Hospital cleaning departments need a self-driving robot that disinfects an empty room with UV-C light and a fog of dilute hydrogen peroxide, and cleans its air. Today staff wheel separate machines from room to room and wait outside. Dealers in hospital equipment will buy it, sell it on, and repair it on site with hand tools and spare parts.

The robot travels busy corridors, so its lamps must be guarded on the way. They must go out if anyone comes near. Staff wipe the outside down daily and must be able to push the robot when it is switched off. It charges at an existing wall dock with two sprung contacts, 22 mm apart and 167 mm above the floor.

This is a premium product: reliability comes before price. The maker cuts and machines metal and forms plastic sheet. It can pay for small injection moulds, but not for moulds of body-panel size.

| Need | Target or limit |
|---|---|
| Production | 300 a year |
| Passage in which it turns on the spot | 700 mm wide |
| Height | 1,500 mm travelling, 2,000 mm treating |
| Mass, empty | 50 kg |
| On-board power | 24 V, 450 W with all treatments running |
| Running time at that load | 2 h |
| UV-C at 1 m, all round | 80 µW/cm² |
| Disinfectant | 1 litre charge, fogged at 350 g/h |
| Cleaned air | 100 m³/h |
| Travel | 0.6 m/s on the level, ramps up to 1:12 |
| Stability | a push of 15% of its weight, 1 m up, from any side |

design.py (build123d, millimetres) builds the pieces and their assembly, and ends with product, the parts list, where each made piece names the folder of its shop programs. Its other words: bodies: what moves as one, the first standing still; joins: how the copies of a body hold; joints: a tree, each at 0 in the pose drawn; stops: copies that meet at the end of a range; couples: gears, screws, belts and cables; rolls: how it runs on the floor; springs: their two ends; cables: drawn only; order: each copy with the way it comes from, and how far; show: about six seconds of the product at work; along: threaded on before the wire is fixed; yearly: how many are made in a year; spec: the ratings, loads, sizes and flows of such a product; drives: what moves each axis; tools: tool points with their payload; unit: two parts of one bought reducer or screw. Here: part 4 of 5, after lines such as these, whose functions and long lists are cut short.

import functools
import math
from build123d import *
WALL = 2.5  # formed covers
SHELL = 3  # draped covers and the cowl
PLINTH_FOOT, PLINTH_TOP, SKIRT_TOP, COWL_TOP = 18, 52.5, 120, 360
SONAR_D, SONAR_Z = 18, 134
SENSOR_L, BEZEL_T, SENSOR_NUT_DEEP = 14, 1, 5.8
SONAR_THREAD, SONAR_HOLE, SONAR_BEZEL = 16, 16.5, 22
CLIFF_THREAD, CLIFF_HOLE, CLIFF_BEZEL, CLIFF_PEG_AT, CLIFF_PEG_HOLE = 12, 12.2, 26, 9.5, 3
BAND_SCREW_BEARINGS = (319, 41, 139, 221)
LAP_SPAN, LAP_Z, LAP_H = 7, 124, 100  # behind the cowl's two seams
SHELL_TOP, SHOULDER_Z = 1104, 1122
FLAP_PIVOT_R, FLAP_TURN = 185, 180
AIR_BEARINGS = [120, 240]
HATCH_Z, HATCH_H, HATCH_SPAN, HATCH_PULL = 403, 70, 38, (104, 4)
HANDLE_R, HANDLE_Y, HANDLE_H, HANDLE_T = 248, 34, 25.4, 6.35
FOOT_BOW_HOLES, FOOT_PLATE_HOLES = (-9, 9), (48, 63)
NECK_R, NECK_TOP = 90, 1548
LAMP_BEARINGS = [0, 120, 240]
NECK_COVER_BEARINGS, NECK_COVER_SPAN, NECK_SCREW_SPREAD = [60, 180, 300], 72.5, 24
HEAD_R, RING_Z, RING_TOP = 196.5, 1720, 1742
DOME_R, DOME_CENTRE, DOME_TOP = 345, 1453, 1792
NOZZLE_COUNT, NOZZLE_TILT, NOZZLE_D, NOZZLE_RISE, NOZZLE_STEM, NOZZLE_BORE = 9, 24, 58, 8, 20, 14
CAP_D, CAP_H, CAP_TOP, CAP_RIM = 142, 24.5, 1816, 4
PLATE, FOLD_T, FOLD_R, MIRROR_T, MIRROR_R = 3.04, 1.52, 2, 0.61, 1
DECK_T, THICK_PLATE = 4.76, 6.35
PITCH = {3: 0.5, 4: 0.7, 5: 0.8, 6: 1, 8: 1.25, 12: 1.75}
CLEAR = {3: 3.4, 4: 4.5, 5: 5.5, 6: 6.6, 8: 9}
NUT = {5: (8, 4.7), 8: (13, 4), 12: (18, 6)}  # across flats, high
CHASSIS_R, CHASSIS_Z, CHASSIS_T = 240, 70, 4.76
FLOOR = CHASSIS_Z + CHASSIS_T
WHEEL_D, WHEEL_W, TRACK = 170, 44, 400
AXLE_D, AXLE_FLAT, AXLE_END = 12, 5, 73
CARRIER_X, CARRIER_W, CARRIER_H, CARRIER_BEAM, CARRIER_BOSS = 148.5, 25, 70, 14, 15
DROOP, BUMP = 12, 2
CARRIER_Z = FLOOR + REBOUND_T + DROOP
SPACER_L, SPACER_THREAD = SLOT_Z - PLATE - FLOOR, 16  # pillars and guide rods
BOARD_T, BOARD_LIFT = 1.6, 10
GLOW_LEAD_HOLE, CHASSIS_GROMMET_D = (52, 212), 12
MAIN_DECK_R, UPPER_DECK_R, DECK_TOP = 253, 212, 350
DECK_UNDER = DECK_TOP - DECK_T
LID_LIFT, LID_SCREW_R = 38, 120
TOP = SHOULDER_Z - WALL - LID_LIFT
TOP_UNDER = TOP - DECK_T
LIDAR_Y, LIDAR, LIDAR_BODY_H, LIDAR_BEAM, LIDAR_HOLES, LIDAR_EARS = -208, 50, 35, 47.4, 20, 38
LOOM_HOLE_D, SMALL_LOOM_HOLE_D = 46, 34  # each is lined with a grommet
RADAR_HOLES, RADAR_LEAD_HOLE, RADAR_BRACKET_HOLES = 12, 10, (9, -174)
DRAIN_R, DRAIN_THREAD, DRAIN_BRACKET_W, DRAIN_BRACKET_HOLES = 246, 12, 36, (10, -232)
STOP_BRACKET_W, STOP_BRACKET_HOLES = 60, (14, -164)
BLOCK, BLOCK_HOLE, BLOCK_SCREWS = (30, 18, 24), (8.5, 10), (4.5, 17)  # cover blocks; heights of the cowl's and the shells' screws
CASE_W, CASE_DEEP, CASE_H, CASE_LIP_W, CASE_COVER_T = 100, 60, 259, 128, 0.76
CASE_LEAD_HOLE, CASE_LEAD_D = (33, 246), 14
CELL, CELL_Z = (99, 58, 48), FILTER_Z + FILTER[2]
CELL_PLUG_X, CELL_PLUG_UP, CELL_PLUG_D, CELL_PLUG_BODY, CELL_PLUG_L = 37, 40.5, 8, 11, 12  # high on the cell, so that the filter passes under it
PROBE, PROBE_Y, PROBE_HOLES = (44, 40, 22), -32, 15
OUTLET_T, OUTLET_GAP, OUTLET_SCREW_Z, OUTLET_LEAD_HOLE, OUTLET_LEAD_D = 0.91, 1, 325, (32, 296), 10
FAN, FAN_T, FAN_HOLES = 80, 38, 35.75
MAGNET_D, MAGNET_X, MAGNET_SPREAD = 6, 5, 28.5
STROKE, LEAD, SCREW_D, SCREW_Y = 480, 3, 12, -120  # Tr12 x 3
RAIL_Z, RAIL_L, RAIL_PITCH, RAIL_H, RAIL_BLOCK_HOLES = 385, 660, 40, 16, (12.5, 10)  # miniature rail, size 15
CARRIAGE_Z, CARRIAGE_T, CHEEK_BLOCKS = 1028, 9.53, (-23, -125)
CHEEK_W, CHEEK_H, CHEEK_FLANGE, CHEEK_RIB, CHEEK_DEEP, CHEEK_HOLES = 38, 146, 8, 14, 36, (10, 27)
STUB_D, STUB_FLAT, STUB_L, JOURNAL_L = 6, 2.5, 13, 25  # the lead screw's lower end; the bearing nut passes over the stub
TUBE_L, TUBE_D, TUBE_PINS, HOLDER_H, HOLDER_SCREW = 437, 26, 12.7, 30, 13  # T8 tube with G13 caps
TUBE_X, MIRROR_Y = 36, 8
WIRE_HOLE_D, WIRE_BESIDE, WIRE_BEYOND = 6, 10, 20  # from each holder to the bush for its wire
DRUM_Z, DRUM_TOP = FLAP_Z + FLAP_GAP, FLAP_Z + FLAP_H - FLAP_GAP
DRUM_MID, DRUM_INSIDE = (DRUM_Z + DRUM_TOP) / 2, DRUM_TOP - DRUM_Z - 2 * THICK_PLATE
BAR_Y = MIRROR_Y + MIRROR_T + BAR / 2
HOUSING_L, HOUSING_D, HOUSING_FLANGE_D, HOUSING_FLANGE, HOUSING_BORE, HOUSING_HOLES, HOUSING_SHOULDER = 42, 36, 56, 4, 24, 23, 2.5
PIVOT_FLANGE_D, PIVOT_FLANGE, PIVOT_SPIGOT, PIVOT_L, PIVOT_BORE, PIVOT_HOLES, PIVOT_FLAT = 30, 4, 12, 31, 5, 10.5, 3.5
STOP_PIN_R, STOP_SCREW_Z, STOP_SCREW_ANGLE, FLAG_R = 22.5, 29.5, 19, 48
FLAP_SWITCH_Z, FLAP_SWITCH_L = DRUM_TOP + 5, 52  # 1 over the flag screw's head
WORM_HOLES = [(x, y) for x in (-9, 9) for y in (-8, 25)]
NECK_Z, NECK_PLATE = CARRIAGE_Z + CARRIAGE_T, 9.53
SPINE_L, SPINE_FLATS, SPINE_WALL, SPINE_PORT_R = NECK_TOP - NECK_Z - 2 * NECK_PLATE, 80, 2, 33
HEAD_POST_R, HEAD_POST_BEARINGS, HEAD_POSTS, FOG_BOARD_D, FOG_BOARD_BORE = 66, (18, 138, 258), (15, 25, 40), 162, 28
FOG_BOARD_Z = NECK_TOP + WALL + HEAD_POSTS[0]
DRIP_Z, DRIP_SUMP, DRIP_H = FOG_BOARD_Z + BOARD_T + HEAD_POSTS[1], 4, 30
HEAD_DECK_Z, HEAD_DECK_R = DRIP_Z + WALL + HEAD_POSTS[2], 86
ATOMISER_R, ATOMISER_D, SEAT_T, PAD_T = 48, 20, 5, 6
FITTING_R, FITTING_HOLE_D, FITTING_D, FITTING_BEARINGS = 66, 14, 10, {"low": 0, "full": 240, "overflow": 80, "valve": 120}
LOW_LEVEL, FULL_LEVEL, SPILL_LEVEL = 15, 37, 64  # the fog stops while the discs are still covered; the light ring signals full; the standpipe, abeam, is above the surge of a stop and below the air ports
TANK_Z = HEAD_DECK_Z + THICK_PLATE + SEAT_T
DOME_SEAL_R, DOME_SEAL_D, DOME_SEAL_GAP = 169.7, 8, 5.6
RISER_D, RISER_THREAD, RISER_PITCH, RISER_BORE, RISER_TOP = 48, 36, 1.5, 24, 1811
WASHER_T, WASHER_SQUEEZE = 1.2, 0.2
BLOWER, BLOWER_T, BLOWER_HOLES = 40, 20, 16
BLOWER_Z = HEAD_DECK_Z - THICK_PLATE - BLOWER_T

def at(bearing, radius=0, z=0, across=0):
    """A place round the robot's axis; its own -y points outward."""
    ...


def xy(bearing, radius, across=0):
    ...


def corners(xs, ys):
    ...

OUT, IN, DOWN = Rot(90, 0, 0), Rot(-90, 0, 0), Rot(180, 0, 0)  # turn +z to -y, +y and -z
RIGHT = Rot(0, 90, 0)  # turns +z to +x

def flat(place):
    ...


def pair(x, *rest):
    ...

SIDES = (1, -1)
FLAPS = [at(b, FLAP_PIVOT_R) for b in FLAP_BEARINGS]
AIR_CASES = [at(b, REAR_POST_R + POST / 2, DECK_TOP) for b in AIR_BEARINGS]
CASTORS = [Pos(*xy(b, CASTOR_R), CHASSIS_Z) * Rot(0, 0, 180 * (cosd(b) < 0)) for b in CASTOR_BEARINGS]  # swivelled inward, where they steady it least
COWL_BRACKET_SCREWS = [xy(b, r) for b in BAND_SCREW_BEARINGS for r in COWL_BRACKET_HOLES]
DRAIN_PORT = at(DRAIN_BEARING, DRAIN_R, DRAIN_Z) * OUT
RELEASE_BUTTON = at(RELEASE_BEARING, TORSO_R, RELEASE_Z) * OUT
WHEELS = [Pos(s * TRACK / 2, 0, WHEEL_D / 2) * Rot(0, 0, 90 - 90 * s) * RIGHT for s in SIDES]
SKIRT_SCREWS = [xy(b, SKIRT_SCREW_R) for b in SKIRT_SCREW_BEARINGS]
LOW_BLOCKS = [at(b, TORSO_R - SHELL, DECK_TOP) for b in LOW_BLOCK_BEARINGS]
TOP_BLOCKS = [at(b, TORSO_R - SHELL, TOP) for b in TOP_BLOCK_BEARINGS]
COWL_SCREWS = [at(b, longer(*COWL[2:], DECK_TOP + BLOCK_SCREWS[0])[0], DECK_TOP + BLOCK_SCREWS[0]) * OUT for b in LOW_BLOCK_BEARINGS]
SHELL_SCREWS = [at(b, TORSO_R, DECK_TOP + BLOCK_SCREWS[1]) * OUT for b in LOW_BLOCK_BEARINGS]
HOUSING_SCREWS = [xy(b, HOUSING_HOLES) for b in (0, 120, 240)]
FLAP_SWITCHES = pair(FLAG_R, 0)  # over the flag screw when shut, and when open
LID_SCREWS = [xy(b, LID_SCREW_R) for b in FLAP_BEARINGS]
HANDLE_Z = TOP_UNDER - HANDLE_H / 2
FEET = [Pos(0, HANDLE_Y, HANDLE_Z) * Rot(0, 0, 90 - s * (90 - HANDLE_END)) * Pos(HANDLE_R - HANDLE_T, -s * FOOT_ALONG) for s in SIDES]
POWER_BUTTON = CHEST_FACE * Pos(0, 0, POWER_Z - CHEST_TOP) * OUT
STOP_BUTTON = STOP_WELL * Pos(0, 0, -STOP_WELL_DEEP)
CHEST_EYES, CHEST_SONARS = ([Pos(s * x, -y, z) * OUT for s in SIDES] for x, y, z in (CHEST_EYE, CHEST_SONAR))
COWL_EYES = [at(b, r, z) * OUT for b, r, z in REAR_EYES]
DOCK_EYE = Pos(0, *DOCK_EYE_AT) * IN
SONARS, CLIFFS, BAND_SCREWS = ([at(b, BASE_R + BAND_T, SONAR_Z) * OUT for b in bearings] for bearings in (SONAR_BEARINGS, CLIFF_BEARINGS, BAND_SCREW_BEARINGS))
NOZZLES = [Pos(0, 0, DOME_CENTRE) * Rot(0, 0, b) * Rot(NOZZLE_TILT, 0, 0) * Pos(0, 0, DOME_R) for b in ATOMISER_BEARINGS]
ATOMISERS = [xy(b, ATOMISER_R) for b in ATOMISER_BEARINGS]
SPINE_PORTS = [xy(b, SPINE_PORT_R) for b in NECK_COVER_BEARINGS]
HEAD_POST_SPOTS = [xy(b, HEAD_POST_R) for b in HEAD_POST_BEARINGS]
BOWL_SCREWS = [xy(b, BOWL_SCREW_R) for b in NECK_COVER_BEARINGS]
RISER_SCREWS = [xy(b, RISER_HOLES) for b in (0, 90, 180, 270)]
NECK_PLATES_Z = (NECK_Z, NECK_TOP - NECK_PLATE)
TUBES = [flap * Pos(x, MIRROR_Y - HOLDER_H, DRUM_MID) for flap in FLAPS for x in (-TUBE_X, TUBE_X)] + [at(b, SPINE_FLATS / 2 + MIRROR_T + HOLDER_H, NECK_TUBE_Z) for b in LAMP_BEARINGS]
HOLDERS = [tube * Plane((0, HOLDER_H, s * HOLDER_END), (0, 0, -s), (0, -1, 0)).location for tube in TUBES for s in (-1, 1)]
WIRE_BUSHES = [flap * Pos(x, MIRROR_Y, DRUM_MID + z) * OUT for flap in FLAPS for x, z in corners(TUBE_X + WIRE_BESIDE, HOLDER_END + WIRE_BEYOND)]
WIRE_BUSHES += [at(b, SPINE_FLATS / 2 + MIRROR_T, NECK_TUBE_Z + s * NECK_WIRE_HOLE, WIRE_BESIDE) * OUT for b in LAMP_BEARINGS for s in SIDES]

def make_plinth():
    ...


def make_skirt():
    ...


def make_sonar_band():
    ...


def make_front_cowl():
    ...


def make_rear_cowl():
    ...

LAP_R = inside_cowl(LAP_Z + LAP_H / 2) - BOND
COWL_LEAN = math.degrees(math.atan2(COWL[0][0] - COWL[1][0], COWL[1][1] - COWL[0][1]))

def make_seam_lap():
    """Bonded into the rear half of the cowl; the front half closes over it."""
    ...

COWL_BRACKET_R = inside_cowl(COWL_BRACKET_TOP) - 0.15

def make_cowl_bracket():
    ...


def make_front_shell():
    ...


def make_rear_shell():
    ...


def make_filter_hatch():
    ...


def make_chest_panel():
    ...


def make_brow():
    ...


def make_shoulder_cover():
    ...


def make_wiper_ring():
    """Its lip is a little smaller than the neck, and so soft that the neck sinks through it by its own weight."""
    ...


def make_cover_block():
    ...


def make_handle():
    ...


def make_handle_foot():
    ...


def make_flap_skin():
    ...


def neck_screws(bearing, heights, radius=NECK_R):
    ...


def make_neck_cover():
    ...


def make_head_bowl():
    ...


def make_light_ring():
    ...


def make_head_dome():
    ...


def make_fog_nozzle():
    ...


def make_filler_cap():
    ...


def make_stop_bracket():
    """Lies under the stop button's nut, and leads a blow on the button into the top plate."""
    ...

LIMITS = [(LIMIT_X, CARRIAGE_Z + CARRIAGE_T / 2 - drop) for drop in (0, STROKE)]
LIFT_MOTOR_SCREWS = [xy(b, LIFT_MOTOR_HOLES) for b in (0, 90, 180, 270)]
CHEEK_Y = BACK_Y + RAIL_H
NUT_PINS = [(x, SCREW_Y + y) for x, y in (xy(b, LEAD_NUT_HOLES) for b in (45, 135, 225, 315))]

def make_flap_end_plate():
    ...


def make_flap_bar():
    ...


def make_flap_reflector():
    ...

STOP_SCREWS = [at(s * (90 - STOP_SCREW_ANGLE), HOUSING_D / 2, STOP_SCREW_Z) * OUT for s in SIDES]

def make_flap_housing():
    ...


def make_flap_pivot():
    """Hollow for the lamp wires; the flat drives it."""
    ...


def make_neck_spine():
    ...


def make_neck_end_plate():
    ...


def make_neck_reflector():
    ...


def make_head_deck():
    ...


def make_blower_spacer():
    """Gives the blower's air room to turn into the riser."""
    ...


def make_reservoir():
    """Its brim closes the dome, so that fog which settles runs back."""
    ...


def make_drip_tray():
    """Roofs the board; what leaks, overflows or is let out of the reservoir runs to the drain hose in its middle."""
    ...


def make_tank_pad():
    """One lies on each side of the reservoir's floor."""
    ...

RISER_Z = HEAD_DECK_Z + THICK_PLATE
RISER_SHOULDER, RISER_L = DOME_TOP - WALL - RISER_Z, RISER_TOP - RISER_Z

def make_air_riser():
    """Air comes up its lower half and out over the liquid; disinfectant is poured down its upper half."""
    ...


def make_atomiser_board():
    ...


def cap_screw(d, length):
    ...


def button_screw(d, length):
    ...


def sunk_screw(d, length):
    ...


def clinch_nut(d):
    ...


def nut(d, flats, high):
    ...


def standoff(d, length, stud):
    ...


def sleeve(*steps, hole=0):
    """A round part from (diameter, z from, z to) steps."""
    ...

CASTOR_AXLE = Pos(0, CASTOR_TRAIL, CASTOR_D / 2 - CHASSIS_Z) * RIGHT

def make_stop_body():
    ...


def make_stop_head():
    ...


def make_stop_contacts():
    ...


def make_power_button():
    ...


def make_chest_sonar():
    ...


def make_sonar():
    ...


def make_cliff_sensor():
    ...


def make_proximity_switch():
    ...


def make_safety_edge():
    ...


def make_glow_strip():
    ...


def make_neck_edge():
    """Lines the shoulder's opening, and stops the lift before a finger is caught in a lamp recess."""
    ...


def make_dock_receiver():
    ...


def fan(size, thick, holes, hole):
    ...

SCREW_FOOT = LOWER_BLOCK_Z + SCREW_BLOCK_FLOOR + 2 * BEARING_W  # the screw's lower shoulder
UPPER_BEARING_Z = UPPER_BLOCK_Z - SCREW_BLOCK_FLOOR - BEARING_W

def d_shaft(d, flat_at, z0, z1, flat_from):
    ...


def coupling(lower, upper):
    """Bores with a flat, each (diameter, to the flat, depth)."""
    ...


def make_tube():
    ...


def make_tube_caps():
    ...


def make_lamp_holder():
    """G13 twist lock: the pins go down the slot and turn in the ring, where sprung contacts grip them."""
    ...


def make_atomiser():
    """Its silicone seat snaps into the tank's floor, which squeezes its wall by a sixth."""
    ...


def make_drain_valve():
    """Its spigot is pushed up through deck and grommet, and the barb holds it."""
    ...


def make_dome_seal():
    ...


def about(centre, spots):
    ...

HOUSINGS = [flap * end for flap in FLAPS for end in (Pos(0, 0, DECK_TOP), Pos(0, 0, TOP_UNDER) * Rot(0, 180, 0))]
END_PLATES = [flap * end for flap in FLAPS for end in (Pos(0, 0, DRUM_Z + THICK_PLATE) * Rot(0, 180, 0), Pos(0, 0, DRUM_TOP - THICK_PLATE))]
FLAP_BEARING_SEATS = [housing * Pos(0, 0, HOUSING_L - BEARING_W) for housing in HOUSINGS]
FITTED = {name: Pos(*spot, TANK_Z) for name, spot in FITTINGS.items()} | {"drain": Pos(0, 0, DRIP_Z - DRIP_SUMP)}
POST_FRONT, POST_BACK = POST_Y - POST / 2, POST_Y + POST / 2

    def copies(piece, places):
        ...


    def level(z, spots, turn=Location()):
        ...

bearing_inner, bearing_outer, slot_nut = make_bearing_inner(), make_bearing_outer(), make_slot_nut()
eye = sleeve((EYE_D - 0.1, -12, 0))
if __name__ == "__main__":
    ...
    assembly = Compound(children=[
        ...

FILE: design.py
        *copies(d_shaft(6, 2.5, -20.9, 14, 3), [flap * Pos(0, 0, DECK_UNDER) for flap in FLAPS]),  # Flap motor shaft
        *copies(sunk_screw(3, 10), [flap * Pos(x, y, DECK_TOP) for flap in FLAPS for x, y in WORM_HOLES]),  # Flap motor screw
        *copies(coupling((6, 2.5, 13 - DECK_T), (8, PIVOT_FLAT, 11)), [flap * Pos(0, 0, DECK_TOP + 1) for flap in FLAPS]),  # Flap clutch
        *copies(make_flap_housing(), HOUSINGS),  # Flap housing
        *copies(button_screw(4, 8), [housing * Pos(x, y, HOUSING_FLANGE) for housing in HOUSINGS for x, y in HOUSING_SCREWS]),  # Housing screw
        *copies(bearing_inner, FLAP_BEARING_SEATS + [Pos(0, SCREW_Y, UPPER_BEARING_Z)]),  # Bearing inner ring
        *copies(bearing_outer, FLAP_BEARING_SEATS + [Pos(0, SCREW_Y, UPPER_BEARING_Z)]),  # Bearing outer ring
        *copies(cap_screw(5, 6), [housing * stop for housing in HOUSINGS[::2] for stop in STOP_SCREWS]),  # Stop screw, thread lock
        *copies(make_proximity_switch(), [flap * Pos(x, y, FLAP_SWITCH_Z) for flap in FLAPS for x, y in FLAP_SWITCHES]),  # Flap switch
        *copies(nut(8, *NUT[8]), [flap * Pos(x, y, TOP_UNDER) * DOWN for flap in FLAPS for x, y in FLAP_SWITCHES] + [Pos(x, POST_BACK, z) * OUT for x, z in LIMITS]),  # Switch lock nut
        *copies(make_flap_end_plate(), END_PLATES),  # Flap end plate
        *copies(make_flap_pivot(), [flap * end for flap in FLAPS for end in (Pos(0, 0, DRUM_Z) * DOWN, Pos(0, 0, DRUM_TOP))]),  # Flap pivot
        *copies(button_screw(4, 12), [plate * Pos(0, s * PIVOT_HOLES) * DOWN for plate in END_PLATES for s in SIDES]),  # Pivot screw, thread lock
        *copies(cap_screw(6, 30), [plate * Pos(-STOP_PIN_R, 0) * DOWN for plate in END_PLATES[::2]]),  # Stop bolt, thread lock
        *copies(cap_screw(4, 6), [plate * Pos(FLAG_R, 0, THICK_PLATE) for plate in END_PLATES[1::2]]),  # Flag screw, thread lock
        *copies(make_flap_bar(), [flap * Pos(x, BAR_Y, DRUM_MID) for flap in FLAPS for x in (-TUBE_X, TUBE_X)]),  # Flap bar
        *copies(sunk_screw(4, 16), [plate * Pos(x, BAR_Y, THICK_PLATE) for plate in END_PLATES for x in (-TUBE_X, TUBE_X)]),  # Bar screw, thread lock
        *copies(make_flap_reflector(), [flap * Pos(0, 0, DRUM_MID) for flap in FLAPS]),  # Flap reflector
        *copies(make_flap_skin(), [flap * Pos(0, -FLAP_PIVOT_R, DRUM_Z) for flap in FLAPS]),  # Flap skin
        # Lamps: six in the flaps, three in the neck
        *copies(make_lamp_holder(), HOLDERS),  # Lamp holder
        *copies(button_screw(4, 12), [holder * Pos(HOLDER_SCREW, 0, 4) for holder in HOLDERS]),  # Holder screw
        *copies(sleeve((WIRE_HOLE_D + 1, -3.5, -2.7), (WIRE_HOLE_D + 0.3, -2.7, 0), (8, 0, 1), hole=3), WIRE_BUSHES),  # Wire bush
        *copies(make_tube(), TUBES),  # UV lamp
        *copies(make_tube_caps(), TUBES),  # UV lamp caps
        # Neck
        *copies(make_neck_end_plate(), [Pos(0, 0, NECK_Z + NECK_PLATE) * Rot(0, 180, 0), Pos(0, 0, NECK_TOP - NECK_PLATE)]),  # Neck end plate
        Pos(0, 0, NECK_Z + NECK_PLATE) * make_neck_spine(),  # Neck spine-1
        *copies(cap_screw(5, 35), level(CARRIAGE_Z, SPINE_PORTS, DOWN)),  # Spine foot screw
        *copies(sunk_screw(5, 25), level(NECK_TOP, SPINE_PORTS)),  # Spine top screw
        *copies(make_neck_reflector(), [at(b, SPINE_FLATS / 2, NECK_Z + NECK_PLATE + 0.3) for b in LAMP_BEARINGS]),  # Neck reflector
        *copies(make_neck_cover(), [at(b, 0, NECK_Z) for b in NECK_COVER_BEARINGS]),  # Neck cover
        *copies(sunk_screw(3, 10), [place for b in NECK_COVER_BEARINGS for place in neck_screws(b, NECK_PLATES_Z)]),  # Neck cover screw
        # Head
        Location() * make_head_bowl(),  # Head bowl-1
        *copies(button_screw(4, 10), level(NECK_TOP + WALL, BOWL_SCREWS)),  # Bowl screw
        *copies(button_screw(4, 20), level(NECK_TOP - NECK_PLATE, HEAD_POST_SPOTS, DOWN)),  # Fog unit screw
        *copies(standoff(4, HEAD_POSTS[0], 8), level(FOG_BOARD_Z, HEAD_POST_SPOTS, DOWN)),  # Bowl standoff
        Pos(0, 0, FOG_BOARD_Z) * make_atomiser_board(),  # Atomiser board-1
        *copies(standoff(4, HEAD_POSTS[1], 8), level(DRIP_Z, HEAD_POST_SPOTS, DOWN)),  # Tray standoff
        Location() * make_drip_tray(),  # Drip tray-1
        *copies(standoff(4, HEAD_POSTS[2], 6), level(HEAD_DECK_Z, HEAD_POST_SPOTS, DOWN)),  # Head standoff
        Pos(0, 0, HEAD_DECK_Z) * make_head_deck(),  # Head deck-1
        *copies(sunk_screw(4, 25), level(HEAD_DECK_Z, RISER_SCREWS, DOWN)),  # Riser screw
        Pos(0, 0, HEAD_DECK_Z - THICK_PLATE) * make_blower_spacer(),  # Blower spacer-1
        Pos(0, 0, BLOWER_Z) * fan(BLOWER, BLOWER_T, BLOWER_HOLES, CLEAR[3]),  # Fog blower-1
        *copies(cap_screw(3, 30), level(BLOWER_Z, corners(BLOWER_HOLES, BLOWER_HOLES), DOWN)),  # Blower screw
        *copies(make_atomiser(), level(TANK_Z - SEAT_T, ATOMISERS)),  # Atomiser
        *copies(sleeve((17, -2, 0), (FITTING_HOLE_D + 0.6, 0, WALL), (17, WALL, WALL + 1.5), hole=FITTING_D - 0.4), FITTED.values()),  # Level grommet
        FITTED["low"] * sleeve((13, -12, -2), (FITTING_D, -2, WALL + LOW_LEVEL)),  # Level switch-1
        FITTED["full"] * sleeve((13, -12, -2), (FITTING_D, -2, WALL + FULL_LEVEL)),  # Full switch-1
        FITTED["overflow"] * sleeve((13, -36, -2), (FITTING_D, -2, WALL + SPILL_LEVEL), hole=8),  # Overflow pipe-1
        FITTED["valve"] * make_drain_valve(),  # Drain valve-1
        FITTED["drain"] * sleeve((7, -20, -5), (13, -5, -2), (FITTING_D, -2, WALL + 1.5), hole=5.5),  # Hose tail-1
        *copies(make_tank_pad(), [Pos(0, 0, z + (SEAT_T - PAD_T) / 2) for z in (RISER_Z, TANK_Z + WALL)]),  # Tank pad
        Location() * make_light_ring(),  # Light ring-1
        Pos(0, 0, RING_TOP - WALL) * sleeve((364, -2, 0), hole=340),  # LED ring-1
        Location() * make_reservoir(),  # Reservoir-1
        Pos(0, 0, DOME_TOP - WASHER_SQUEEZE / 2) * sleeve((50, 0, WASHER_T), hole=RISER_THREAD + 0.4),  # Riser washer-1
        Pos(0, 0, RISER_Z) * make_air_riser(),  # Air riser-1
        Pos(0, 0, RING_TOP + WALL + DOME_SEAL_GAP / 2) * make_dome_seal(),  # Dome seal-1
        Location() * make_head_dome(),  # Head dome-1
        *copies(make_fog_nozzle(), NOZZLES),  # Fog nozzle
        Pos(0, 0, DOME_TOP + WASHER_T - WASHER_SQUEEZE) * nut(RISER_THREAD, 46, 7),  # Dome nut-1
        Pos(0, 0, CAP_TOP - CAP_H) * make_filler_cap(),  # Filler cap-1
        # Covers of the base
        *copies(standoff(4, CHASSIS_Z - PLINTH_TOP - WALL, 6), level(CHASSIS_Z, SKIRT_SCREWS, DOWN)),  # Skirt standoff
        Location() * make_skirt(),  # Skirt-1
        Location() * make_plinth(),  # Plinth-1
        *copies(button_screw(4, 12), level(PLINTH_TOP - WALL, SKIRT_SCREWS, DOWN)),  # Skirt screw
        Location() * make_glow_strip(),  # Underglow LED strip-1
        *copies(make_safety_edge(), [at(0), at(180)]),  # Bumper strip
        Location() * make_front_cowl(),  # Front cowl-1
        Location() * make_rear_cowl(),  # Rear cowl-1
        *copies(sunk_screw(3, 12), COWL_SCREWS),  # Cowl screw
        *copies(make_seam_lap(), [at(b, LAP_R, LAP_Z + LAP_H / 2) * Rot(-COWL_LEAN, 0, 0) * Pos(0, LAP_R) for b in (90, 270)]),  # Seam lap
        *copies(make_cowl_bracket(), [at(b, 0, FLOOR) for b in BAND_SCREW_BEARINGS]),  # Cowl bracket
        *copies(clinch_nut(4), [at(b, COWL_BRACKET_R - PLATE, SONAR_Z) * IN for b in BAND_SCREW_BEARINGS]),  # Cowl bracket nut
        *copies(button_screw(4, 8), level(FLOOR + PLATE, COWL_BRACKET_SCREWS)),  # Cowl bracket screw, thread lock
        *copies(button_screw(4, 12), BAND_SCREWS),  # Band screw
        *copies(make_cliff_sensor(), CLIFFS),  # Cliff sensor
        *copies(nut(CLIFF_THREAD, 17, 3), [cliff * Pos(0, 0, -SENSOR_NUT_DEEP) * DOWN for cliff in CLIFFS]),  # Cliff sensor nut
        *copies(make_sonar_band(), [at(0), at(180)]),  # Sonar band
        *copies(make_sonar(), SONARS),  # Ultrasonic sensor
        *copies(nut(SONAR_THREAD, 19, 3), [sonar * Pos(0, 0, -SENSOR_NUT_DEEP) * DOWN for sonar in SONARS]),  # Ultrasonic sensor nut
        *copies(make_chest_sonar(), CHEST_SONARS),  # Chest ultrasonic sensor
        *copies(eye, COWL_EYES + CHEST_EYES),  # Infrared sensor
        DOCK_EYE * make_dock_receiver(),  # Dock receiver-1
        # Covers of the torso
        *copies(make_cover_block(), LOW_BLOCKS + TOP_BLOCKS),  # Cover block
        *copies(button_screw(4, 30), [block * Pos(*BLOCK_HOLE, BLOCK[2]) for block in LOW_BLOCKS + TOP_BLOCKS]),  # Cover block screw
        Location() * make_front_shell(),  # Front shell-1
        Location() * make_rear_shell(),  # Rear shell-1
        *copies(sunk_screw(3, 12), SHELL_SCREWS),  # Shell screw
        *copies(make_filter_hatch(), [at(b, 0, HATCH_Z) for b in AIR_BEARINGS]),  # Filter hatch
        *copies(sleeve((MAGNET_D, 0, 12)), [case * Pos(s * MAGNET_X, -CASE_DEEP - CASE_COVER_T, CELL_Z + CELL[2] / 2 + s * MAGNET_SPREAD) * OUT for case in AIR_CASES for s in SIDES]),  # Hatch magnet
        Location() * make_chest_panel(),  # Chest panel-1
        POWER_BUTTON * make_power_button(),  # Power button-1
        POWER_BUTTON * Pos(0, 0, -WALL - 0.25) * DOWN * nut(22, 25, 4),  # Power button nut-1
        Location() * make_brow(),  # Brow-1
        STOP_BUTTON * make_stop_body(),  # Emergency stop body-1
        STOP_BUTTON * make_stop_head(),  # Emergency stop button-1
        Location() * make_stop_bracket(),  # Stop bracket-1
        *copies(button_screw(5, 10), level(TOP + PLATE, pair(*STOP_BRACKET_HOLES))),  # Stop bracket screw, thread lock
        STOP_BUTTON * Pos(0, 0, -SHELL - PLATE) * DOWN * nut(22, 26, 6),  # Emergency stop nut-1
        STOP_BUTTON * make_stop_contacts(),  # Emergency stop contacts-1
        RELEASE_BUTTON * sleeve((16, -18, 0), (18, 0, 1.5), (12, 1.5, 2)),  # Brake release button-1
        RELEASE_BUTTON * Pos(0, 0, -SHELL - 0.3) * DOWN * nut(16, 19, 3),  # Brake release nut-1
        *copies(make_handle_foot(), FEET),  # Handle foot
        *copies(cap_screw(5, 12), [foot * Pos(-x, 0, HANDLE_H / 2 + DECK_T) for foot in FEET for x in FOOT_PLATE_HOLES]),  # Handle foot screw, thread lock
        Pos(0, HANDLE_Y, HANDLE_Z) * make_handle(),  # Handle-1
        *copies(button_screw(5, 16), [foot * Pos(HANDLE_T, y) * RIGHT for foot in FEET for y in FOOT_BOW_HOLES]),  # Handle screw
        *copies(standoff(4, LID_LIFT, 6), level(TOP, LID_SCREWS)),  # Shoulder standoff
        Location() * make_shoulder_cover(),  # Shoulder cover-1
        Pos(0, 0, SHOULDER_Z - WALL - 3) * make_wiper_ring(),  # Wiper ring-1
        Pos(0, 0, SHOULDER_Z) * make_neck_edge(),  # Neck safety edge-1
        *copies(button_screw(4, 8), level(SHOULDER_Z, LID_SCREWS)),  # Shoulder screw
    ])


# ======== The product


def n(name, count=1, k=0):
    """The names of the k-th set of so many copies."""
    return [f"{name}-{k * count + i + 1}" for i in range(count)]


def thread(male, d, start, end, pitch=None):
    return {"male": male, "d": d, "pitch": pitch or PITCH[d], "from": list(start), "to": list(end)}


def along_z(male, d, z0, z1, pitch=None, spots=((0, 0),)):
    return [thread(male, d, (x, y, z0), (x, y, z1), pitch) for x, y in spots]


def unit(name, grams, material, finish, threads=None):
    return {"bought": name, "grams": grams, "material": material, "finish": finish, **({"threads": threads} if threads else {})}


def spacer(d, length, stud, grams, material="brass"):
    return unit(f"male-female hexagon standoff M{d} x {length:g} + {stud}, {material}", grams, material, "nickel", along_z(True, d, 0, -stud) + along_z(False, d, length, length - min(length - 2, 10)))


def grommet_unit(hole, panel, grams):
    return unit(f"rubber grommet for a {hole} mm hole, {panel:.1f} mm panel", grams, "rubber", "black rubber")


WHITE, BLACK, ALU = "#f1f2f6 plastic", "black plastic", "aluminium"
AL6061, AL5052, AL6063 = "aluminium 6061-T6", "aluminium 5052-H32", "aluminium 6063-T6"
MADE = {
    ("mild steel S235", "dark grey paint"): ["Chassis plate"],
    (AL6061, ALU): ["Wheel carrier", "Pillar", "Backplate", "Screw bearing block", "Lift motor block", "Carriage cheek", "Carriage plate", "Flap housing", "Flap end plate", "Flap bar", "Neck end plate", "Head deck", "Blower spacer", "Handle foot"],
    (AL5052, ALU): ["Battery tray", "Battery strap", "Port bracket", "Main deck", "Lidar bracket", "Upper deck", "Top plate", "Camera bracket", "Air case", "Ballast plate", "Cowl bracket", "Jamb", "Stop bracket",
                    "Radar bracket", "Drain bracket", "Outlet duct"],
    (AL5052, "#3c4450 paint"): ["Bay liner"],
    (AL5052, "polished aluminium"): ["Flap reflector", "Neck reflector"],
    (AL6063, ALU): ["Post", "Short post", "Neck spine", "Handle"],
    ("galvanised steel DX51D", "zinc steel"): ["Air case cover"],
    ("stainless steel 303", "stainless steel"): ["Flap pivot"],
    ("spring steel", "blackened steel"): ["Wheel spring"],
    ("copper", "nickel"): ["Charging contact"],
    ("acetal (POM)", BLACK): ["Spring cup", "Contact block"],
    ("rubber EPDM", "black rubber"): ["Rebound washer", "Lift buffer"],
    ("foam", "#d8d8d8 plastic"): ["Wiper ring"],
    ("silicone", "#d8d8d8 plastic"): ["Tank pad"],
    ("foam", "black rubber"): ["Duct baffle"],
    ("ABS", BLACK): ["Plinth", "Sonar band"],
    ("ABS", WHITE): ["Skirt", "Front cowl", "Rear cowl", "Cover block", "Seam lap"],
    ("ASA", WHITE): ["Front shell", "Rear shell", "Filter hatch", "Shoulder cover", "Flap skin", "Neck cover", "Head bowl", "Head dome", "Fog nozzle", "Brow"],
    ("ASA", "#989db2 plastic"): ["Chest panel"],
    ("PC", "#f6b9b9 plastic"): ["Light ring"],
    ("HDPE", WHITE): ["Reservoir", "Drip tray"],
    ("PP", WHITE): ["Air riser", "Filler cap"],
    ("FR4", "green plastic"): ["Power board", "Control board", "Atomiser board"],
}

STANDARD = {
    "ISO7380 M3x6": ["Board screw", "Lidar screw", "Probe screw", "Speaker screw", "Camera screw", "Lidar bracket screw, thread lock", "Liner screw, thread lock", "Unit screw, thread lock", "Ballast screw, thread lock", "Radar screw, nylon patch",
                     "Radar bracket screw, nylon patch", "Drain bracket screw, thread lock"],
    "ISO7380 M3x8": ["Chain socket screw"],
    "ISO7380 M3x16": ["Lift motor screw"],
    "ISO7380 M4x6": ["Fuse screw, thread lock"],
    "ISO7380 M4x8": ["Contactor screw, thread lock", "Port bracket screw, thread lock", "Filter rest screw", "Air fan screw", "Housing screw", "Shoulder screw", "Cowl bracket screw, thread lock", "Catch tank screw, nylon patch"],
    "ISO7380 M4x10": ["Bowl screw"],
    "ISO7380 M4x12": ["Pivot screw, thread lock", "Contact block screw", "Holder screw", "Skirt screw", "Band screw"],
    "ISO7380 M4x20": ["Fog unit screw"],
    "ISO7380 M4x30": ["Cover block screw"],
    "ISO7380 M5x8": ["Castor screw, thread lock", "Strap screw, thread lock", "Battery screw, nylon patch", "Camera bracket screw, thread lock", "Air case screw, thread lock", "Chain anchor screw, thread lock", "Outlet duct screw, thread lock"],
    "ISO7380 M5x10": ["Ballast plate screw, thread lock", "Stop bracket screw, thread lock"],
    "ISO7380 M5x16": ["Handle screw", "Rod screw, thread lock"],
    "ISO7380 M6x16": ["Pillar screw, thread lock"],
    "ISO4762 M3x10": ["Rail screw"],
    "ISO4762 M3x12": ["Cheek screw"],
    "ISO4762 M3x30": ["Blower screw"],
    "ISO4762 M4x6": ["Flag screw, thread lock"],
    "ISO4762 M5x6": ["Stop screw, thread lock"],
    "ISO4762 M5x12": ["Handle foot screw, thread lock"],
    "ISO4762 M5x16": ["Lift block screw"],
    "ISO4762 M5x20": ["Carriage screw"],
    "ISO4762 M5x35": ["Spine foot screw"],
    "ISO4762 M6x30": ["Stop bolt, thread lock"],  # class 12.9
    "ISO4762 M8x20": ["Top plate screw, thread lock"],
    "ISO4762 M8x110": ["Post bolt"],
    "ISO10642 M3x10": ["Flap motor screw", "Neck cover screw"],
    "ISO10642 M3x12": ["Cowl screw", "Shell screw"],
    "ISO10642 M4x16": ["Bar screw, thread lock"],
    "ISO10642 M4x25": ["Riser screw"],
    "ISO10642 M5x12": ["Backplate screw"],
    "ISO10642 M5x25": ["Spine top screw"],
    "ISO10642 M6x16": ["Pillar foot screw, thread lock"],
    "ISO4026 M3x12": ["Lead nut pin, thread lock"],
    "ISO4026 M6x16": ["Axle set screw, thread lock"],
    "ISO2338 4x8": ["Rail dowel"],
    "ISO2338 4x12": ["Post dowel", "Block dowel"],
    "CLINCH M4": ["Cowl bracket nut"],
    "CLINCH M5": ["Tray nut"],
    "TAPPING 2.9x6.5": ["Air cover screw"],
    "ISO4032 M5": ["Contact nut"],
    "ISO4035 M8x1": ["Bearing nut, thread lock", "Switch lock nut"],
    "ISO4035 M12": ["Axle nut, thread lock"],
    "BEARING 608": ["Bearing inner ring", "Bearing outer ring"],
    "MAGNET 6x12": ["Hatch magnet"],
}
HUB_MOTOR = "hub servo motor 6.5 inch, brushless direct drive, 24 V 150 W, 5 N m, with 1024 line encoder and 4 N m power-off brake"  # the brake holds twice what a 1:12 ramp asks; a stronger one would rear the tower
CASTOR = "ball-race swivel castor with 50 mm rubber wheel, 70 high, plate 52 x 52, 40 kg"
RAIL = "profile rail and carriage miniature 15, standard, 660 long, 4.61 kN, stainless"
LIFT_MOTOR = "planetary gear motor 36 mm, 24 V, 5.2:1, 500 rpm, 0.3 N m, with encoder and suppression capacitors"
LEAD_SCREW = "lead screw Tr12x3, stainless, ends machined, with acetal flange nut, self-locking"
FLAP_MOTOR = "worm gear motor 24 V 7 rpm, 1.5 N m, 500:1, 46 x 32, shaft 6 mm, with encoder and suppression capacitors"
THRUST = "angular contact ball bearing 708, 8 x 22 x 7"
TUBE = "UV-C germicidal lamp G25T8, 25 W, 253.7 nm, low ozone, G13"
STOP = "short-body emergency stop switch for a 22 mm hole, 40 mm mushroom, twist release, 2 NC"
BUTTON = "latching panel push button 22 mm, 24 V 5 A, green 12 V ring"
RELEASE = "momentary panel push button 16 mm, 24 V 2 A"
SONAR = "ultrasonic range sensor 40 kHz 5 V, flanged M16 barrel with nut, sealed, addressable RS-485"
CLIFF = "time-of-flight cliff sensor 5 V, flanged M12 barrel with key peg and nut, beam 25 degrees down, addressable RS-485, contact closed only while it sees the floor"
BLIND_PLUG = "blind-mate panel plug, 2 pole, 24 V 2 A, M8 with nut"
DRAIN_COUPLING = "self-sealing dry-break bulkhead coupling for hose of 6 mm bore, polypropylene, M12 with nut"
UNITS = {
    "Hub motor stator": unit(HUB_MOTOR, 1600, "steel", "blackened steel", along_z(True, AXLE_D, -AXLE_END, CARRIER_X - CARRIER_W / 2 - TRACK / 2)),
    "Hub motor rotor": unit(HUB_MOTOR, 950, "aluminium", "black paint"),
    "Tyre": unit(HUB_MOTOR, 330, "rubber", "black rubber"),
    "Castor plate": unit(CASTOR, 72, "zinc steel", "zinc steel"),
    "Castor fork": unit(CASTOR, 93, "zinc steel", "zinc steel"),
    "Castor wheel": unit(CASTOR, 33, "rubber", "black rubber"),
    "Linear ball bush": unit("linear ball bush 10 x 19 x 29, standard, 372 N", 30, "bearing steel", "ground steel"),
    "Guide rod": unit("precision linear shaft 10 h6, induction hardened, cut to length, both ends tapped M5", 105, "hardened shaft steel", "ground steel",
                      along_z(False, 5, 0, SPACER_THREAD) + along_z(False, 5, SPACER_L, SPACER_L - SPACER_THREAD)),
    "Battery": unit("lithium-ion battery pack 24 V 40 Ah, 960 Wh, with BMS protection and thermistor, fixing foot and handle", 7000, "abs", "#2456a8 plastic"),
    "Contactor": unit("DC contactor 24 V coil, 50 A, with coil diode and mirror contact", 170, "pbt", BLACK),
    "Main fuse": unit("MIDI fuse 40 A 32 V in a covered holder", 45, "pbt", BLACK),
    "Charge guard": unit("ideal diode module 32 V 20 A, with 15 A fuse", 35, "pbt", BLACK),
    "Strap pad": unit("self-adhesive EPDM foam tape 30 x 5, 180 long, with slip film", 4, "foam", "black rubber"),
    "Duct strip": unit("self-adhesive PE foam tape 6 x 8, 100 long", 0.3, "foam", "black rubber"),
    "Chassis grommet": grommet_unit(CHASSIS_GROMMET_D, CHASSIS_T, 1),
    "Main deck grommet": grommet_unit(LOOM_HOLE_D, PLATE, 2),
    "Rear grommet": grommet_unit(SMALL_LOOM_HOLE_D, PLATE, 1.5),
    "Upper deck grommet": grommet_unit(LOOM_HOLE_D, DECK_T, 2),
    "Loom grommet": grommet_unit(SMALL_LOOM_HOLE_D, DECK_T, 1.5),
    "Fan lead grommet": grommet_unit(CASE_LEAD_D, FOLD_T, 1),
    "Speaker lead grommet": grommet_unit(OUTLET_LEAD_D, OUTLET_T, 0.7),
    "Contact washer": unit("large or penny washer ISO7093 M5, 15 x 1, zinc steel", 1.2, "mild steel", "zinc steel"),
    "Contact lock washer": unit("spring lock washer M5, DIN 127 B, 5.1 x 9.2 x 1.2", 0.4, "zinc steel", "zinc steel"),
    "Contact lug": unit("tinned copper cable lug for a 5 mm stud and 6 mm2 wire", 1.6, "copper, tinned", "tin"),
    "Cowl socket": unit("circular connector M12 A, 5 pins, panel, front mount, 60 V, 4 A", 12, "brass", "nickel", along_z(True, 16, -0.5, -15, 1.5)),
    "Cowl socket nut": unit("panel nut M16 x 1.5, brass", 3, "brass", "nickel", along_z(False, 16, 0, 3, 1.5)),
    "Cliff sensor": unit(CLIFF, 4, "abs", BLACK, along_z(True, CLIFF_THREAD, -0.5, -SENSOR_L, 1)),
    "Cliff sensor nut": unit(CLIFF, 0.5, "pa6", BLACK, along_z(False, CLIFF_THREAD, 0, 3, 1)),
    "Presence radar": unit("24 GHz radar presence sensor 5 V, 120 x 120 degrees, 6 m, two contacts closed only while it is powered and sees nobody", 15, "abs", WHITE, along_z(False, 3, 0, 6, spots=pair(RADAR_HOLES, 0))),
    "Lidar scanner": unit("2D lidar 270 degrees, 10 m, 12 V 4 W, Ethernet, 50 x 50 x 70", 130, "pc", BLACK, along_z(False, 3, 0, 6, spots=[(0, s * LIDAR_HOLES) for s in SIDES])),
    "Computer": unit("fanless navigation computer 12 V 20 W, with Wi-Fi, CAN and inertial unit", 650, "aluminium", "dark grey paint"),
    "Wheel driver": unit("dual hub servo driver 24 V, 2 x 15 A, 30 A peak, CAN, with brake outputs", 400, "aluminium", "black paint"),
    "Speaker": unit("speaker 50 mm, 8 ohm 3 W", 45, "steel", BLACK),
    "Air probe": unit("air sensor module 5 V: hydrogen peroxide, PM2.5, temperature and humidity", 45, "abs", "#2456a8 plastic", along_z(False, 3, 0, 7, spots=pair(PROBE_HOLES, 0))),
    "Depth camera": unit("stereo depth camera 5 V 3 W, USB 3, 90 x 25 x 25", 72, "aluminium", BLACK, along_z(False, 3, 0, 5, spots=[(0, s * 22.5) for s in SIDES])),
    "Ultrasonic sensor": unit(SONAR, 8, "abs", "#30343c plastic", along_z(True, SONAR_THREAD, -0.5, -SENSOR_L, 1)),
    "Ultrasonic sensor nut": unit(SONAR, 0.5, "pa6", BLACK, along_z(False, SONAR_THREAD, 0, 3, 1)),
    "Chest ultrasonic sensor": unit("ultrasonic range sensor 40 kHz 5 V, 18 mm, sealed, addressable RS-485", 8, "abs", "#30343c plastic"),
    "Infrared sensor": unit("infrared receiver and proximity sensor 5 V, 8 mm, addressable RS-485", 2, "pc", BLACK),
    "Dock receiver": unit("three-lens infrared docking receiver 5 V, addressable RS-485", 5, "pc", BLACK),
    "Neck safety edge": unit("miniature pressure-sensitive safety edge, EPDM, closed to a ring of 185, 2 wire with end resistor", 14, "rubber", "#d8d8d8 plastic"),
    "Bumper strip": unit("pressure-sensitive safety edge 24 x 8, EPDM, self-adhesive, 2 wire with end resistor", 95, "rubber", "black rubber"),
    "Underglow LED strip": unit("LED strip 12 V 6 W, blue-violet, self-adhesive, 1.5 m", 30, "silicone", "#4028ff plastic"),
    "LED ring": unit("LED ring 24 V 5 W, addressable RGB, self-adhesive, 364 mm", 35, "fr4", "#ff8850 plastic"),
    "Board standoff": spacer(3, BOARD_LIFT, 5, 2),
    "Skirt standoff": spacer(4, 15, 6, 5),
    "Shoulder standoff": spacer(4, LID_LIFT, 6, 13),
    "Bowl standoff": spacer(4, HEAD_POSTS[0], 8, 5, "stainless steel"),
    "Tray standoff": spacer(4, HEAD_POSTS[1], 8, 8, "stainless steel"),
    "Head standoff": spacer(4, HEAD_POSTS[2], 6, 13, "stainless steel"),
    "Filter rest": unit("female hexagon standoff M4 x 50, nylon", 2, "pa6", WHITE, along_z(False, 4, 0, 12)),
    "Slot nut": unit("T-slot nut for profile, slot 8, M5, slide-in with ball, steel", 9, "steel", "zinc steel", along_z(False, 5, 1.4, -4.6)),
    "Plasma cell": unit("bipolar plasma cell with washable prefilter and electrostatic mesh, high-voltage supply and floating socket, 24 V 8 W", 280, "abs", "dark grey plastic"),
    "Cell plug": unit(BLIND_PLUG, 5, "pa6", BLACK, along_z(True, CELL_PLUG_D, -0.5, -8, 1)),
    "Cell plug nut": unit(BLIND_PLUG, 0.5, "pa6", BLACK, along_z(False, CELL_PLUG_D, 0, 3, 1)),
    "Filter": unit("pleated activated carbon and photocatalyst filter cassette 99 x 58 x 34", 60, "pp", "dark grey plastic"),
    "Air fan": unit("high-pressure axial fan 80 x 80 x 38, 24 V 14 W, 150 m3/h, 300 Pa, IP55, with M4 inserts", 175, "pbt", BLACK, along_z(False, 4, 0, 10, spots=corners(FAN_HOLES, FAN_HOLES))),
    "Fog blower": unit("axial fan 40 x 40 x 20, 24 V 2 W, 15 m3/h, IP68", 32, "pbt", BLACK),
    "Twin ballast": unit("electronic ballast 24 V DC for 2 x 25 W UV-C tubes", 210, "aluminium", "white paint"),
    "Triple ballast": unit("electronic ballast 24 V DC for 3 x 25 W UV-C tubes", 260, "aluminium", "white paint"),
    "Lift rail": unit(RAIL, 700, "stainless bearing steel", "ground steel"),
    "Rail block": unit(RAIL, 59, "stainless bearing steel", "ground steel", [thread(False, 3, (x, RAIL_H, z), (x, RAIL_H - 4.5, z)) for x, z in corners(*RAIL_BLOCK_HOLES)]),
    "Lift motor": unit(LIFT_MOTOR, 370, "steel", "zinc steel", along_z(False, 3, 0, -7, spots=LIFT_MOTOR_SCREWS)),
    "Lift motor shaft": unit(LIFT_MOTOR, 12, "steel", "ground steel"),
    "Lift coupling": unit("flexible clamp coupling 20 x 28, D-bores 8 and 6, 1.5 N m", 20, "aluminium", ALU),
    "Lead screw": unit(LEAD_SCREW, 390, "stainless steel", "stainless steel", along_z(True, 8, -15, -JOURNAL_L, 1)),
    "Lead nut": unit(LEAD_SCREW, 14, "acetal", WHITE, along_z(False, 3, 0, -7, spots=about((0, SCREW_Y), NUT_PINS))),
    "Thrust bearing inner ring": unit(THRUST, 4, "bearing steel", "ground steel"),
    "Thrust bearing outer ring": unit(THRUST, 8, "bearing steel", "ground steel"),
    "Chain anchor": unit("drag chain end with keyed 24-pole connector, fixed side", 30, "pa6", BLACK),
    "Chain socket": unit("drag chain end with keyed 24-pole connector, flanged moving side", 30, "pa6", BLACK),
    "Bearing spacer": unit("spacer sleeve 8.1 x 12 x 6, steel", 3, "steel", "zinc steel"),
    "Lift limit switch": unit("inductive proximity switch M8 x 26, 2 mm on all metals (factor 1), 10 to 30 V, NPN", 10, "stainless steel", "nickel", along_z(True, 8, 0, 26, 1)),
    "Flap switch": unit("inductive proximity switch M8 x 52, 2 mm, 10 to 30 V, NPN", 16, "stainless steel", "nickel", along_z(True, 8, 0, FLAP_SWITCH_L, 1)),
    "Flap motor": unit(FLAP_MOTOR, 165, "zinc", "zinc steel", along_z(False, 3, 0, -6, spots=WORM_HOLES)),
    "Flap motor shaft": unit(FLAP_MOTOR, 8, "steel", "ground steel"),
    "Flap clutch": unit("slip clutch with clamp hubs 20 x 28, D-bores 6 and 8, 2 N m", 35, "steel", "blackened steel"),
    "Lamp holder": unit("lamp holder G13, twist lock with spring clip contacts, ceramic, 2 A", 22, "ceramic", WHITE),
    "Wire bush": unit("push-in silicone grommet for a 6 mm hole, bore 3", 0.2, "silicone", "#d8d8d8 plastic"),
    "UV lamp": unit(TUBE, 62, "glass", "#f4fbff plastic"),
    "UV lamp caps": unit(TUBE, 8, "aluminium", ALU),
    "Atomiser": unit("ultrasonic atomiser 20 mm, 2.4 MHz, 12 ohm in liquid, 45 g/h at 8 W, glass-faced piezo disc in a silicone seat", 6, "silicone", "dark grey plastic"),
    "Level switch": unit("optical liquid level switch 5 V, push-in, 10 mm", 4, "ppsu", "clear"),
    "Full switch": unit("optical liquid level switch 5 V, push-in, 10 mm, long stem", 6, "ppsu", "clear"),
    "Overflow pipe": unit("push-in standpipe 10 mm, with a duckbill check valve in its foot", 5, "pp", WHITE),
    "Drain valve": unit("miniature diaphragm solenoid valve 24 V 2 W, normally closed, bore 4, with a 10 mm barbed spigot", 30, "pp", BLACK),
    "Hose tail": unit("push-in hose tail 10 mm, for hose of 6 mm bore, with clip", 2, "pp", WHITE),
    "Catch tank": unit("flat HDPE catch tank 0.85 l, with two hose tails, membrane vent and float switch", 130, "hdpe", WHITE),
    "Drain coupling": unit(DRAIN_COUPLING, 8, "pp", WHITE, along_z(True, DRAIN_THREAD, -0.5, -10, 1)),
    "Drain coupling nut": unit(DRAIN_COUPLING, 1, "pp", WHITE, along_z(False, DRAIN_THREAD, 0, 4, 1)),
    "Level grommet": unit("silicone sealing grommet for a 14 mm hole and a 10 mm probe", 0.6, "silicone", "#d8d8d8 plastic"),
    "Riser washer": unit("silicone sealing washer 36 x 50 x 1.2", 1, "silicone", "#d8d8d8 plastic"),
    "Dome seal": unit("silicone foam cord ring 331 x 8", 18, "silicone foam", "#d8d8d8 plastic"),
    "Dome nut": unit("panel nut M36 x 1.5, polypropylene", 7, "pp", WHITE, along_z(False, RISER_THREAD, 0, 7, RISER_PITCH)),
    "Emergency stop body": unit(STOP, 14, "pa6", "chrome", along_z(True, 22, -13, -0.5, 1.5)),
    "Emergency stop button": unit(STOP, 14, "pa6", "#b01828 plastic"),
    "Emergency stop nut": unit(STOP, 4, "pa6", "grey plastic", along_z(False, 22, 0, 6, 1.5)),
    "Emergency stop contacts": unit(STOP, 24, "pa6", BLACK),
    "Power button": unit(BUTTON, 28, "stainless steel", "#b8f0d0 plastic", along_z(True, 22, -14, -0.5, 1)),
    "Power button nut": unit(BUTTON, 4, "stainless steel", "stainless steel", along_z(False, 22, 0, 4, 1)),
    "Brake release button": unit(RELEASE, 6, "pa6", WHITE, along_z(True, 16, -12, -0.5, 1)),
    "Brake release nut": unit(RELEASE, 1, "pa6", WHITE, along_z(False, 16, 0, 3, 1)),
}
PIECES = {name: {"folder": name.lower().replace(" ", "_"), "material": material, "finish": finish} for (material, finish), names in MADE.items() for name in names}
PIECES |= {name: {"bought": standard} for standard, names in STANDARD.items() for name in names} | UNITS
PIECES["Air riser"]["threads"] = along_z(True, RISER_THREAD, RISER_SHOULDER + 2.5, RISER_L, RISER_PITCH)
PIECES["Filler cap"]["threads"] = along_z(False, RISER_THREAD, 9, CAP_H - 5, RISER_PITCH)
for name in ("Neck cover screw", "Cowl screw", "Shell screw", "Shoulder screw"):
    PIECES[name]["finish"] = "#f1f2f6 paint"
PIECES["Band screw"]["finish"] = "blackened steel"
for name in ("Holder screw", "Bar screw, thread lock", "Pivot screw, thread lock", "Handle screw", "Bowl screw", "Fog unit screw", "Riser screw", "Blower screw", "Air fan screw", "Probe screw"):  # the fog reaches these
    PIECES[name] |= {"material": "stainless steel", "finish": "stainless steel"}

SIDE_NAMES, FLAP_NAMES = ("left", "right"), ("left flap", "rear flap", "right flap")


def drum(k):
    return (n("Flap end plate", 2, k) + n("Flap pivot", 2, k) + n("Pivot screw, thread lock", 4, k) + n("Stop bolt, thread lock", 1, k) + n("Flag screw, thread lock", 1, k) + n("Flap bar", 2, k) + n("Bar screw, thread lock", 4, k) + n("Flap reflector", 1, k)
            + n("Flap skin", 1, k) + n("Wire bush", 4, k) + n("Lamp holder", 4, k) + n("Holder screw", 4, k) + n("UV lamp", 2, k) + n("UV lamp caps", 2, k))


NECK_COUNTS = {"Rail block": 4, "Carriage cheek": 2, "Cheek screw": 16, "Carriage plate": 1, "Carriage screw": 4, "Lead nut": 1, "Lead nut pin, thread lock": 4, "Chain socket": 1, "Chain socket screw": 2, "Neck end plate": 2,
               "Neck spine": 1, "Spine foot screw": 3, "Spine top screw": 3, "Neck reflector": 3, "Neck cover": 3, "Neck cover screw": 12, "Head bowl": 1, "Bowl screw": 3, "Fog unit screw": 3, "Bowl standoff": 3, "Atomiser board": 1,
               "Tray standoff": 3, "Drip tray": 1, "Head standoff": 3, "Head deck": 1, "Riser screw": 4, "Blower spacer": 1, "Fog blower": 1, "Blower screw": 4, "Atomiser": NOZZLE_COUNT, "Level grommet": 5, "Level switch": 1,
               "Full switch": 1, "Overflow pipe": 1, "Drain valve": 1, "Hose tail": 1, "Tank pad": 2, "Light ring": 1, "LED ring": 1, "Reservoir": 1, "Riser washer": 1, "Air riser": 1, "Dome seal": 1, "Head dome": 1,
               "Fog nozzle": NOZZLE_COUNT, "Dome nut": 1, "Filler cap": 1}
BODIES = {"frame": n("Chassis plate")}
BODIES["neck"] = [copy for name, count in NECK_COUNTS.items() for copy in n(name, count)] + n("Wire bush", 6, 2) + n("Lamp holder", 6, 2) + n("Holder screw", 6, 2) + n("UV lamp", 3, 2) + n("UV lamp caps", 3, 2)
BODIES["lift screw"] = ["Lead screw-1", "Lift coupling-1", "Lift motor shaft-1", "Bearing spacer-1", "Bearing nut, thread lock-1", "Bearing inner ring-7", *n("Thrust bearing inner ring", 2)]
JOINTS = [{"name": "lift", "type": "slide", "on": "frame", "moves": "neck", "at": [0, CHEEK_Y, CARRIAGE_Z - CHEEK_H / 2], "axis": [0, 0, 1], "range": [-STROKE, 0]},
          {"name": "lift screw", "type": "hinge", "on": "frame", "moves": "lift screw", "at": [0, SCREW_Y, SCREW_FOOT], "axis": [0, 0, 1]}]
DRIVES = [{"joint": "lift", "by": ["Lift motor-1", "Lift motor shaft-1"], "rated": 200, "peak": 400, "speed": 25}]
for k, name in enumerate(FLAP_NAMES):
    BODIES[name] = drum(k) + n("Bearing inner ring", 2, k) + n("Bearing spacer", 1, k + 1) + n("Flap clutch", 1, k) + n("Flap motor shaft", 1, k)
    JOINTS.append({"name": name, "type": "hinge", "on": "frame", "moves": name, "at": [*flat(FLAPS[k]), DRUM_Z], "axis": [0, 0, 1], "range": [0, FLAP_TURN]})
    DRIVES.append({"joint": name, "by": n("Flap motor", 1, k) + n("Flap motor shaft", 1, k), "rated": 1.5, "peak": 2, "speed": 40})
for k, (side, s) in enumerate(zip(SIDE_NAMES, SIDES)):
    BODIES[f"{side} carrier"] = n("Wheel carrier", 1, k) + n("Linear ball bush", 4, k) + n("Spring cup", 2, k) + n("Hub motor stator", 1, k) + n("Axle nut, thread lock", 1, k) + n("Axle set screw, thread lock", 1, k)
    BODIES[f"{side} wheel"] = n("Hub motor rotor", 1, k) + n("Tyre", 1, k)
    JOINTS.append({"name": f"{side} suspension", "type": "slide", "on": "frame", "moves": f"{side} carrier", "at": [s * CARRIER_X, 0, CARRIER_Z + CARRIER_H / 2], "axis": [0, 0, 1], "range": [-DROOP, BUMP]})  # the wheel follows dips
    JOINTS.append({"name": f"{side} wheel", "type": "hinge", "on": f"{side} carrier", "moves": f"{side} wheel", "at": list(WHEELS[k].position), "axis": [1, 0, 0]})
    DRIVES.append({"joint": f"{side} wheel", "by": n("Hub motor stator", 1, k) + n("Hub motor rotor", 1, k), "rated": 5, "peak": 12, "speed": 470, "brake": True})
for k, castor in enumerate(CASTORS):
    fork, wheel = f"castor fork {k + 1}", f"castor wheel {k + 1}"
    BODIES[fork], BODIES[wheel] = n("Castor fork", 1, k), n("Castor wheel", 1, k)
    JOINTS.append({"name": fork, "type": "hinge", "on": "frame", "moves": fork, "at": list(castor.position), "axis": [0, 0, 1]})
    JOINTS.append({"name": wheel, "type": "hinge", "on": fork, "moves": wheel, "at": list((castor * CASTOR_AXLE).position), "axis": [1, 0, 0]})


def each(firsts, seconds, how):
    """Joins the first copies, in equal shares, to the second ones."""
    return [[first, seconds[k * len(seconds) // len(firsts)], how] for k, first in enumerate(firsts)]


JOINS = (each(n("Linear ball bush", 8), n("Wheel carrier", 2), "glue") + each(n("Strap pad"), n("Battery strap"), "glue") + each(n("Duct strip", 4), n("Air case cover", 2), "glue") + each(n("Duct baffle", 4), n("Air case cover", 2), "glue")
         + each(n("Bearing outer ring", 7), n("Flap housing", 6) + ["Screw bearing block-2"], "press") + each(n("Thrust bearing outer ring", 2), ["Screw bearing block-1"], "press")
         + each(n("Rebound washer", 4), n("Chassis plate"), "glue") + each(n("Lift buffer", 2), n("Screw bearing block", 2), "glue") + each(n("Flap clutch", 3), n("Flap motor shaft", 3), "clamp") + each(n("Flap clutch", 3), n("Flap pivot", 6)[::2], "clamp")
         + each(["Lift motor shaft-1", "Lead screw-1"], n("Lift coupling"), "clamp") + each(n("Flap end plate", 6), n("Flap skin", 3), "glue")
         + each(["Sonar band-1"], n("Front cowl"), "glue") + each(["Sonar band-2", *n("Seam lap", 2), *n("Infrared sensor", 4), "Dock receiver-1"], n("Rear cowl"), "glue")
         + each(n("Cover block", 2, 3) + n("Chest panel"), n("Front shell"), "glue") + each(n("Cover block", 4, 2), n("Rear shell"), "glue")
         + each(n("Chest ultrasonic sensor", 2) + n("Infrared sensor", 2, 2) + n("Brow"), n("Chest panel"), "glue") + each(n("Bumper strip", 2), n("Skirt"), "glue") + each(n("Underglow LED strip"), n("Plinth"), "glue")
         + each(n("Hatch magnet", 4), n("Filter hatch", 2), "glue") + each(n("Hatch magnet", 4), n("Air case cover", 2), "magnet") + each(sorted(2 * n("Filter", 2)), n("Filter rest", 4), "rests") + each(n("Plasma cell", 2), n("Filter", 2), "rests")
         + each(["Wiper ring-1", "Neck safety edge-1"], n("Shoulder cover"), "glue") + each(n("Fog nozzle", NOZZLE_COUNT), n("Head dome"), "glue") + each(["LED ring-1", "Head bowl-1"], n("Light ring"), "glue")
         + each(n("Wire bush", 12), n("Flap reflector", 3), "press") + each(n("Wire bush", 6, 2), n("Neck spine"), "press")
         + each(n("Atomiser", NOZZLE_COUNT) + n("Level grommet", 4), n("Reservoir"), "press") + each(["Level grommet-5"], n("Drip tray"), "press")
         + each(["Level switch-1", "Full switch-1", "Overflow pipe-1", "Drain valve-1", "Hose tail-1"], n("Level grommet", 5), "press")
         + each(n("Post dowel", 8), ["Upper deck-1", "Top plate-1"], "press") + each(n("Rail dowel", 3) + n("Block dowel", 3), n("Backplate"), "press") + each(n("Carriage plate"), n("Lead nut"), "rests")
         + each(n("Tray nut", 2), n("Battery tray"), "press") + each(n("Cowl bracket nut", 4), n("Cowl bracket", 4), "press") + each(n("Jamb", 2), n("Upper deck"), "glue")
         + each(n("Lamp holder", 18), n("UV lamp caps", 9), "clamp"))  # a quarter turn locks the pins in the holders' sprung contacts

ABOVE, BELOW, FRONT, REAR = (0, 0, 1), (0, 0, -1), (0, -1, 0), (0, 1, 0)


def put(copies, way=None, travel=0):
    """The way is a direction, or a list of moves from the place outward."""
    if isinstance(way, list):
        return {"put": copies, "path": [list(move) for move in way]}
    return {"put": copies, **({"from": list(way), "travel": travel} if way else {})}


def group(name, way, travel, *steps):
    """Built aside, then brought in as one."""
    return [{"group": name, "steps": list(steps)}, put(["@" + name], way, travel)]


def outward(bearing):
    return (*xy(bearing, 1), 0)


def facing(place):
    return tuple(place.z_axis.direction)


def tube_step(k, bearing):
    return {**put(n("UV lamp", 1, k) + n("UV lamp caps", 1, k), outward(bearing), 60), "turn": {"at": list(TUBES[k].position), "axis": [0, 0, 1], "angle": 90}}


def band_steps(name, bearings, ks):
    """Each sensor from outside, and its nut from inside."""
    return [step for k in ks for step in (put(n(name, 1, k), outward(bearings[k]), 30), put(n(f"{name} nut", 1, k), outward(bearings[k] + 180), 30))]


ORDER = [put(n("Chassis plate")), put(n("Rebound washer", 4) + n("Chassis grommet"), ABOVE, 20), put(n("Guide rod", 4), ABOVE, 20), put(n("Rod screw, thread lock", 4), BELOW, 30)]
for k, s in enumerate(SIDES):
    out, back = (s, 0, 0), (-s, 0, 0)
    ORDER += group(f"{SIDE_NAMES[k]} drive", ABOVE, 270, put(n("Wheel carrier", 1, k)), put(n("Linear ball bush", 4, k)[::2], BELOW, 60), put(n("Linear ball bush", 4, k)[1::2], ABOVE, 40),
                   put(n("Hub motor stator", 1, k) + n("Hub motor rotor", 1, k) + n("Tyre", 1, k), out, 60), put(n("Axle nut, thread lock", 1, k), back, 20), put(n("Axle set screw, thread lock", 1, k), ABOVE, 90))
ORDER += [put(n("Spring cup", 4), ABOVE, 100), put(n("Wheel spring", 4), ABOVE, 100), put(n("Spring cup", 4, 1), ABOVE, 60),
          *group("tray", ABOVE, 120, put(n("Battery tray")), put(n("Tray nut", 2), BELOW, 60)), *group("strap", ABOVE, 140, put(n("Battery strap")), put(n("Strap pad"), BELOW, 150)), put(n("Strap screw, thread lock", 8), ABOVE, 160),
          *(step for k, b in enumerate(BAND_SCREW_BEARINGS) for step in group(f"cowl bracket {k + 1}", ABOVE, 140, put(n("Cowl bracket", 1, k)), put(n("Cowl bracket nut", 1, k), outward(b + 180), 60))),
          put(n("Cowl bracket screw, thread lock", 8), ABOVE, 140),
          put(n("Contactor", 2) + n("Main fuse") + n("Charge guard") + n("Board standoff", 4), ABOVE, 140), put(n("Power board"), ABOVE, 140),
          put(n("Contactor screw, thread lock", 4) + n("Fuse screw, thread lock", 4) + n("Board screw", 4), ABOVE, 140),
          *group("charging port", ABOVE, 140, put(n("Contact block")), put(n("Charging contact", 2), REAR, 40), put(n("Contact washer", 2), FRONT, 20), put(n("Contact nut", 2), FRONT, 20), put(n("Port bracket"), FRONT, 30),
                 put(n("Contact block screw", 2) + n("Contact lug", 2), FRONT, 30), put(n("Contact lock washer", 2), FRONT, 30), put(n("Contact nut", 2, 1), FRONT, 30)),
          put(n("Port bracket screw, thread lock", 2), ABOVE, 140)]
ORDER += group("tower", ABOVE, 200, put(n("Main deck")), put(n("Main deck grommet", 2) + n("Rear grommet", 2), ABOVE, 20), put(n("Pillar", 6) + n("Cowl socket", 2), BELOW, 30), put(n("Pillar screw, thread lock", 6) + n("Cowl socket nut", 2), ABOVE, 30),
               *group("lidar", BELOW, 80, put(n("Lidar bracket")), put(n("Lidar scanner"), ABOVE, 50), put(n("Lidar screw", 2), BELOW, 20)), put(n("Lidar bracket screw, thread lock", 2), BELOW, 40),
               put(n("Drain bracket"), BELOW, 40), put(n("Drain bracket screw, thread lock", 2), BELOW, 60), put(n("Drain coupling"), facing(DRAIN_PORT), 40), put(n("Drain coupling nut"), facing(DRAIN_PORT * DOWN), 30),
               put(n("Bay liner") + n("Computer") + n("Wheel driver") + n("Speaker"), ABOVE, 60), put(n("Liner screw, thread lock", 4) + n("Unit screw, thread lock", 8) + n("Speaker screw", 2), ABOVE, 60), put(n("Short post", 4), ABOVE, 60),
               put(n("Slot nut", 19)[17:], ABOVE, 40), put(n("Outlet duct", 2), ABOVE, 100), put(n("Speaker lead grommet"), outward(AIR_BEARINGS[1]), 20),
               *group("upper deck", ABOVE, 60, put(n("Upper deck")), put(n("Upper deck grommet", 3) + n("Loom grommet") + n("Post dowel", 4), ABOVE, 20), *(put(n("Flap motor", 1, k) + n("Flap motor shaft", 1, k), BELOW, 30) for k in range(3)), put(n("Flap motor screw", 12), ABOVE, 20)),
               put(n("Post", 4), ABOVE, 30), put(n("Post bolt", 4), BELOW, 200), *(put(n("Outlet duct screw, thread lock", 1, k), outward(b), 120) for k, b in enumerate(AIR_BEARINGS)))
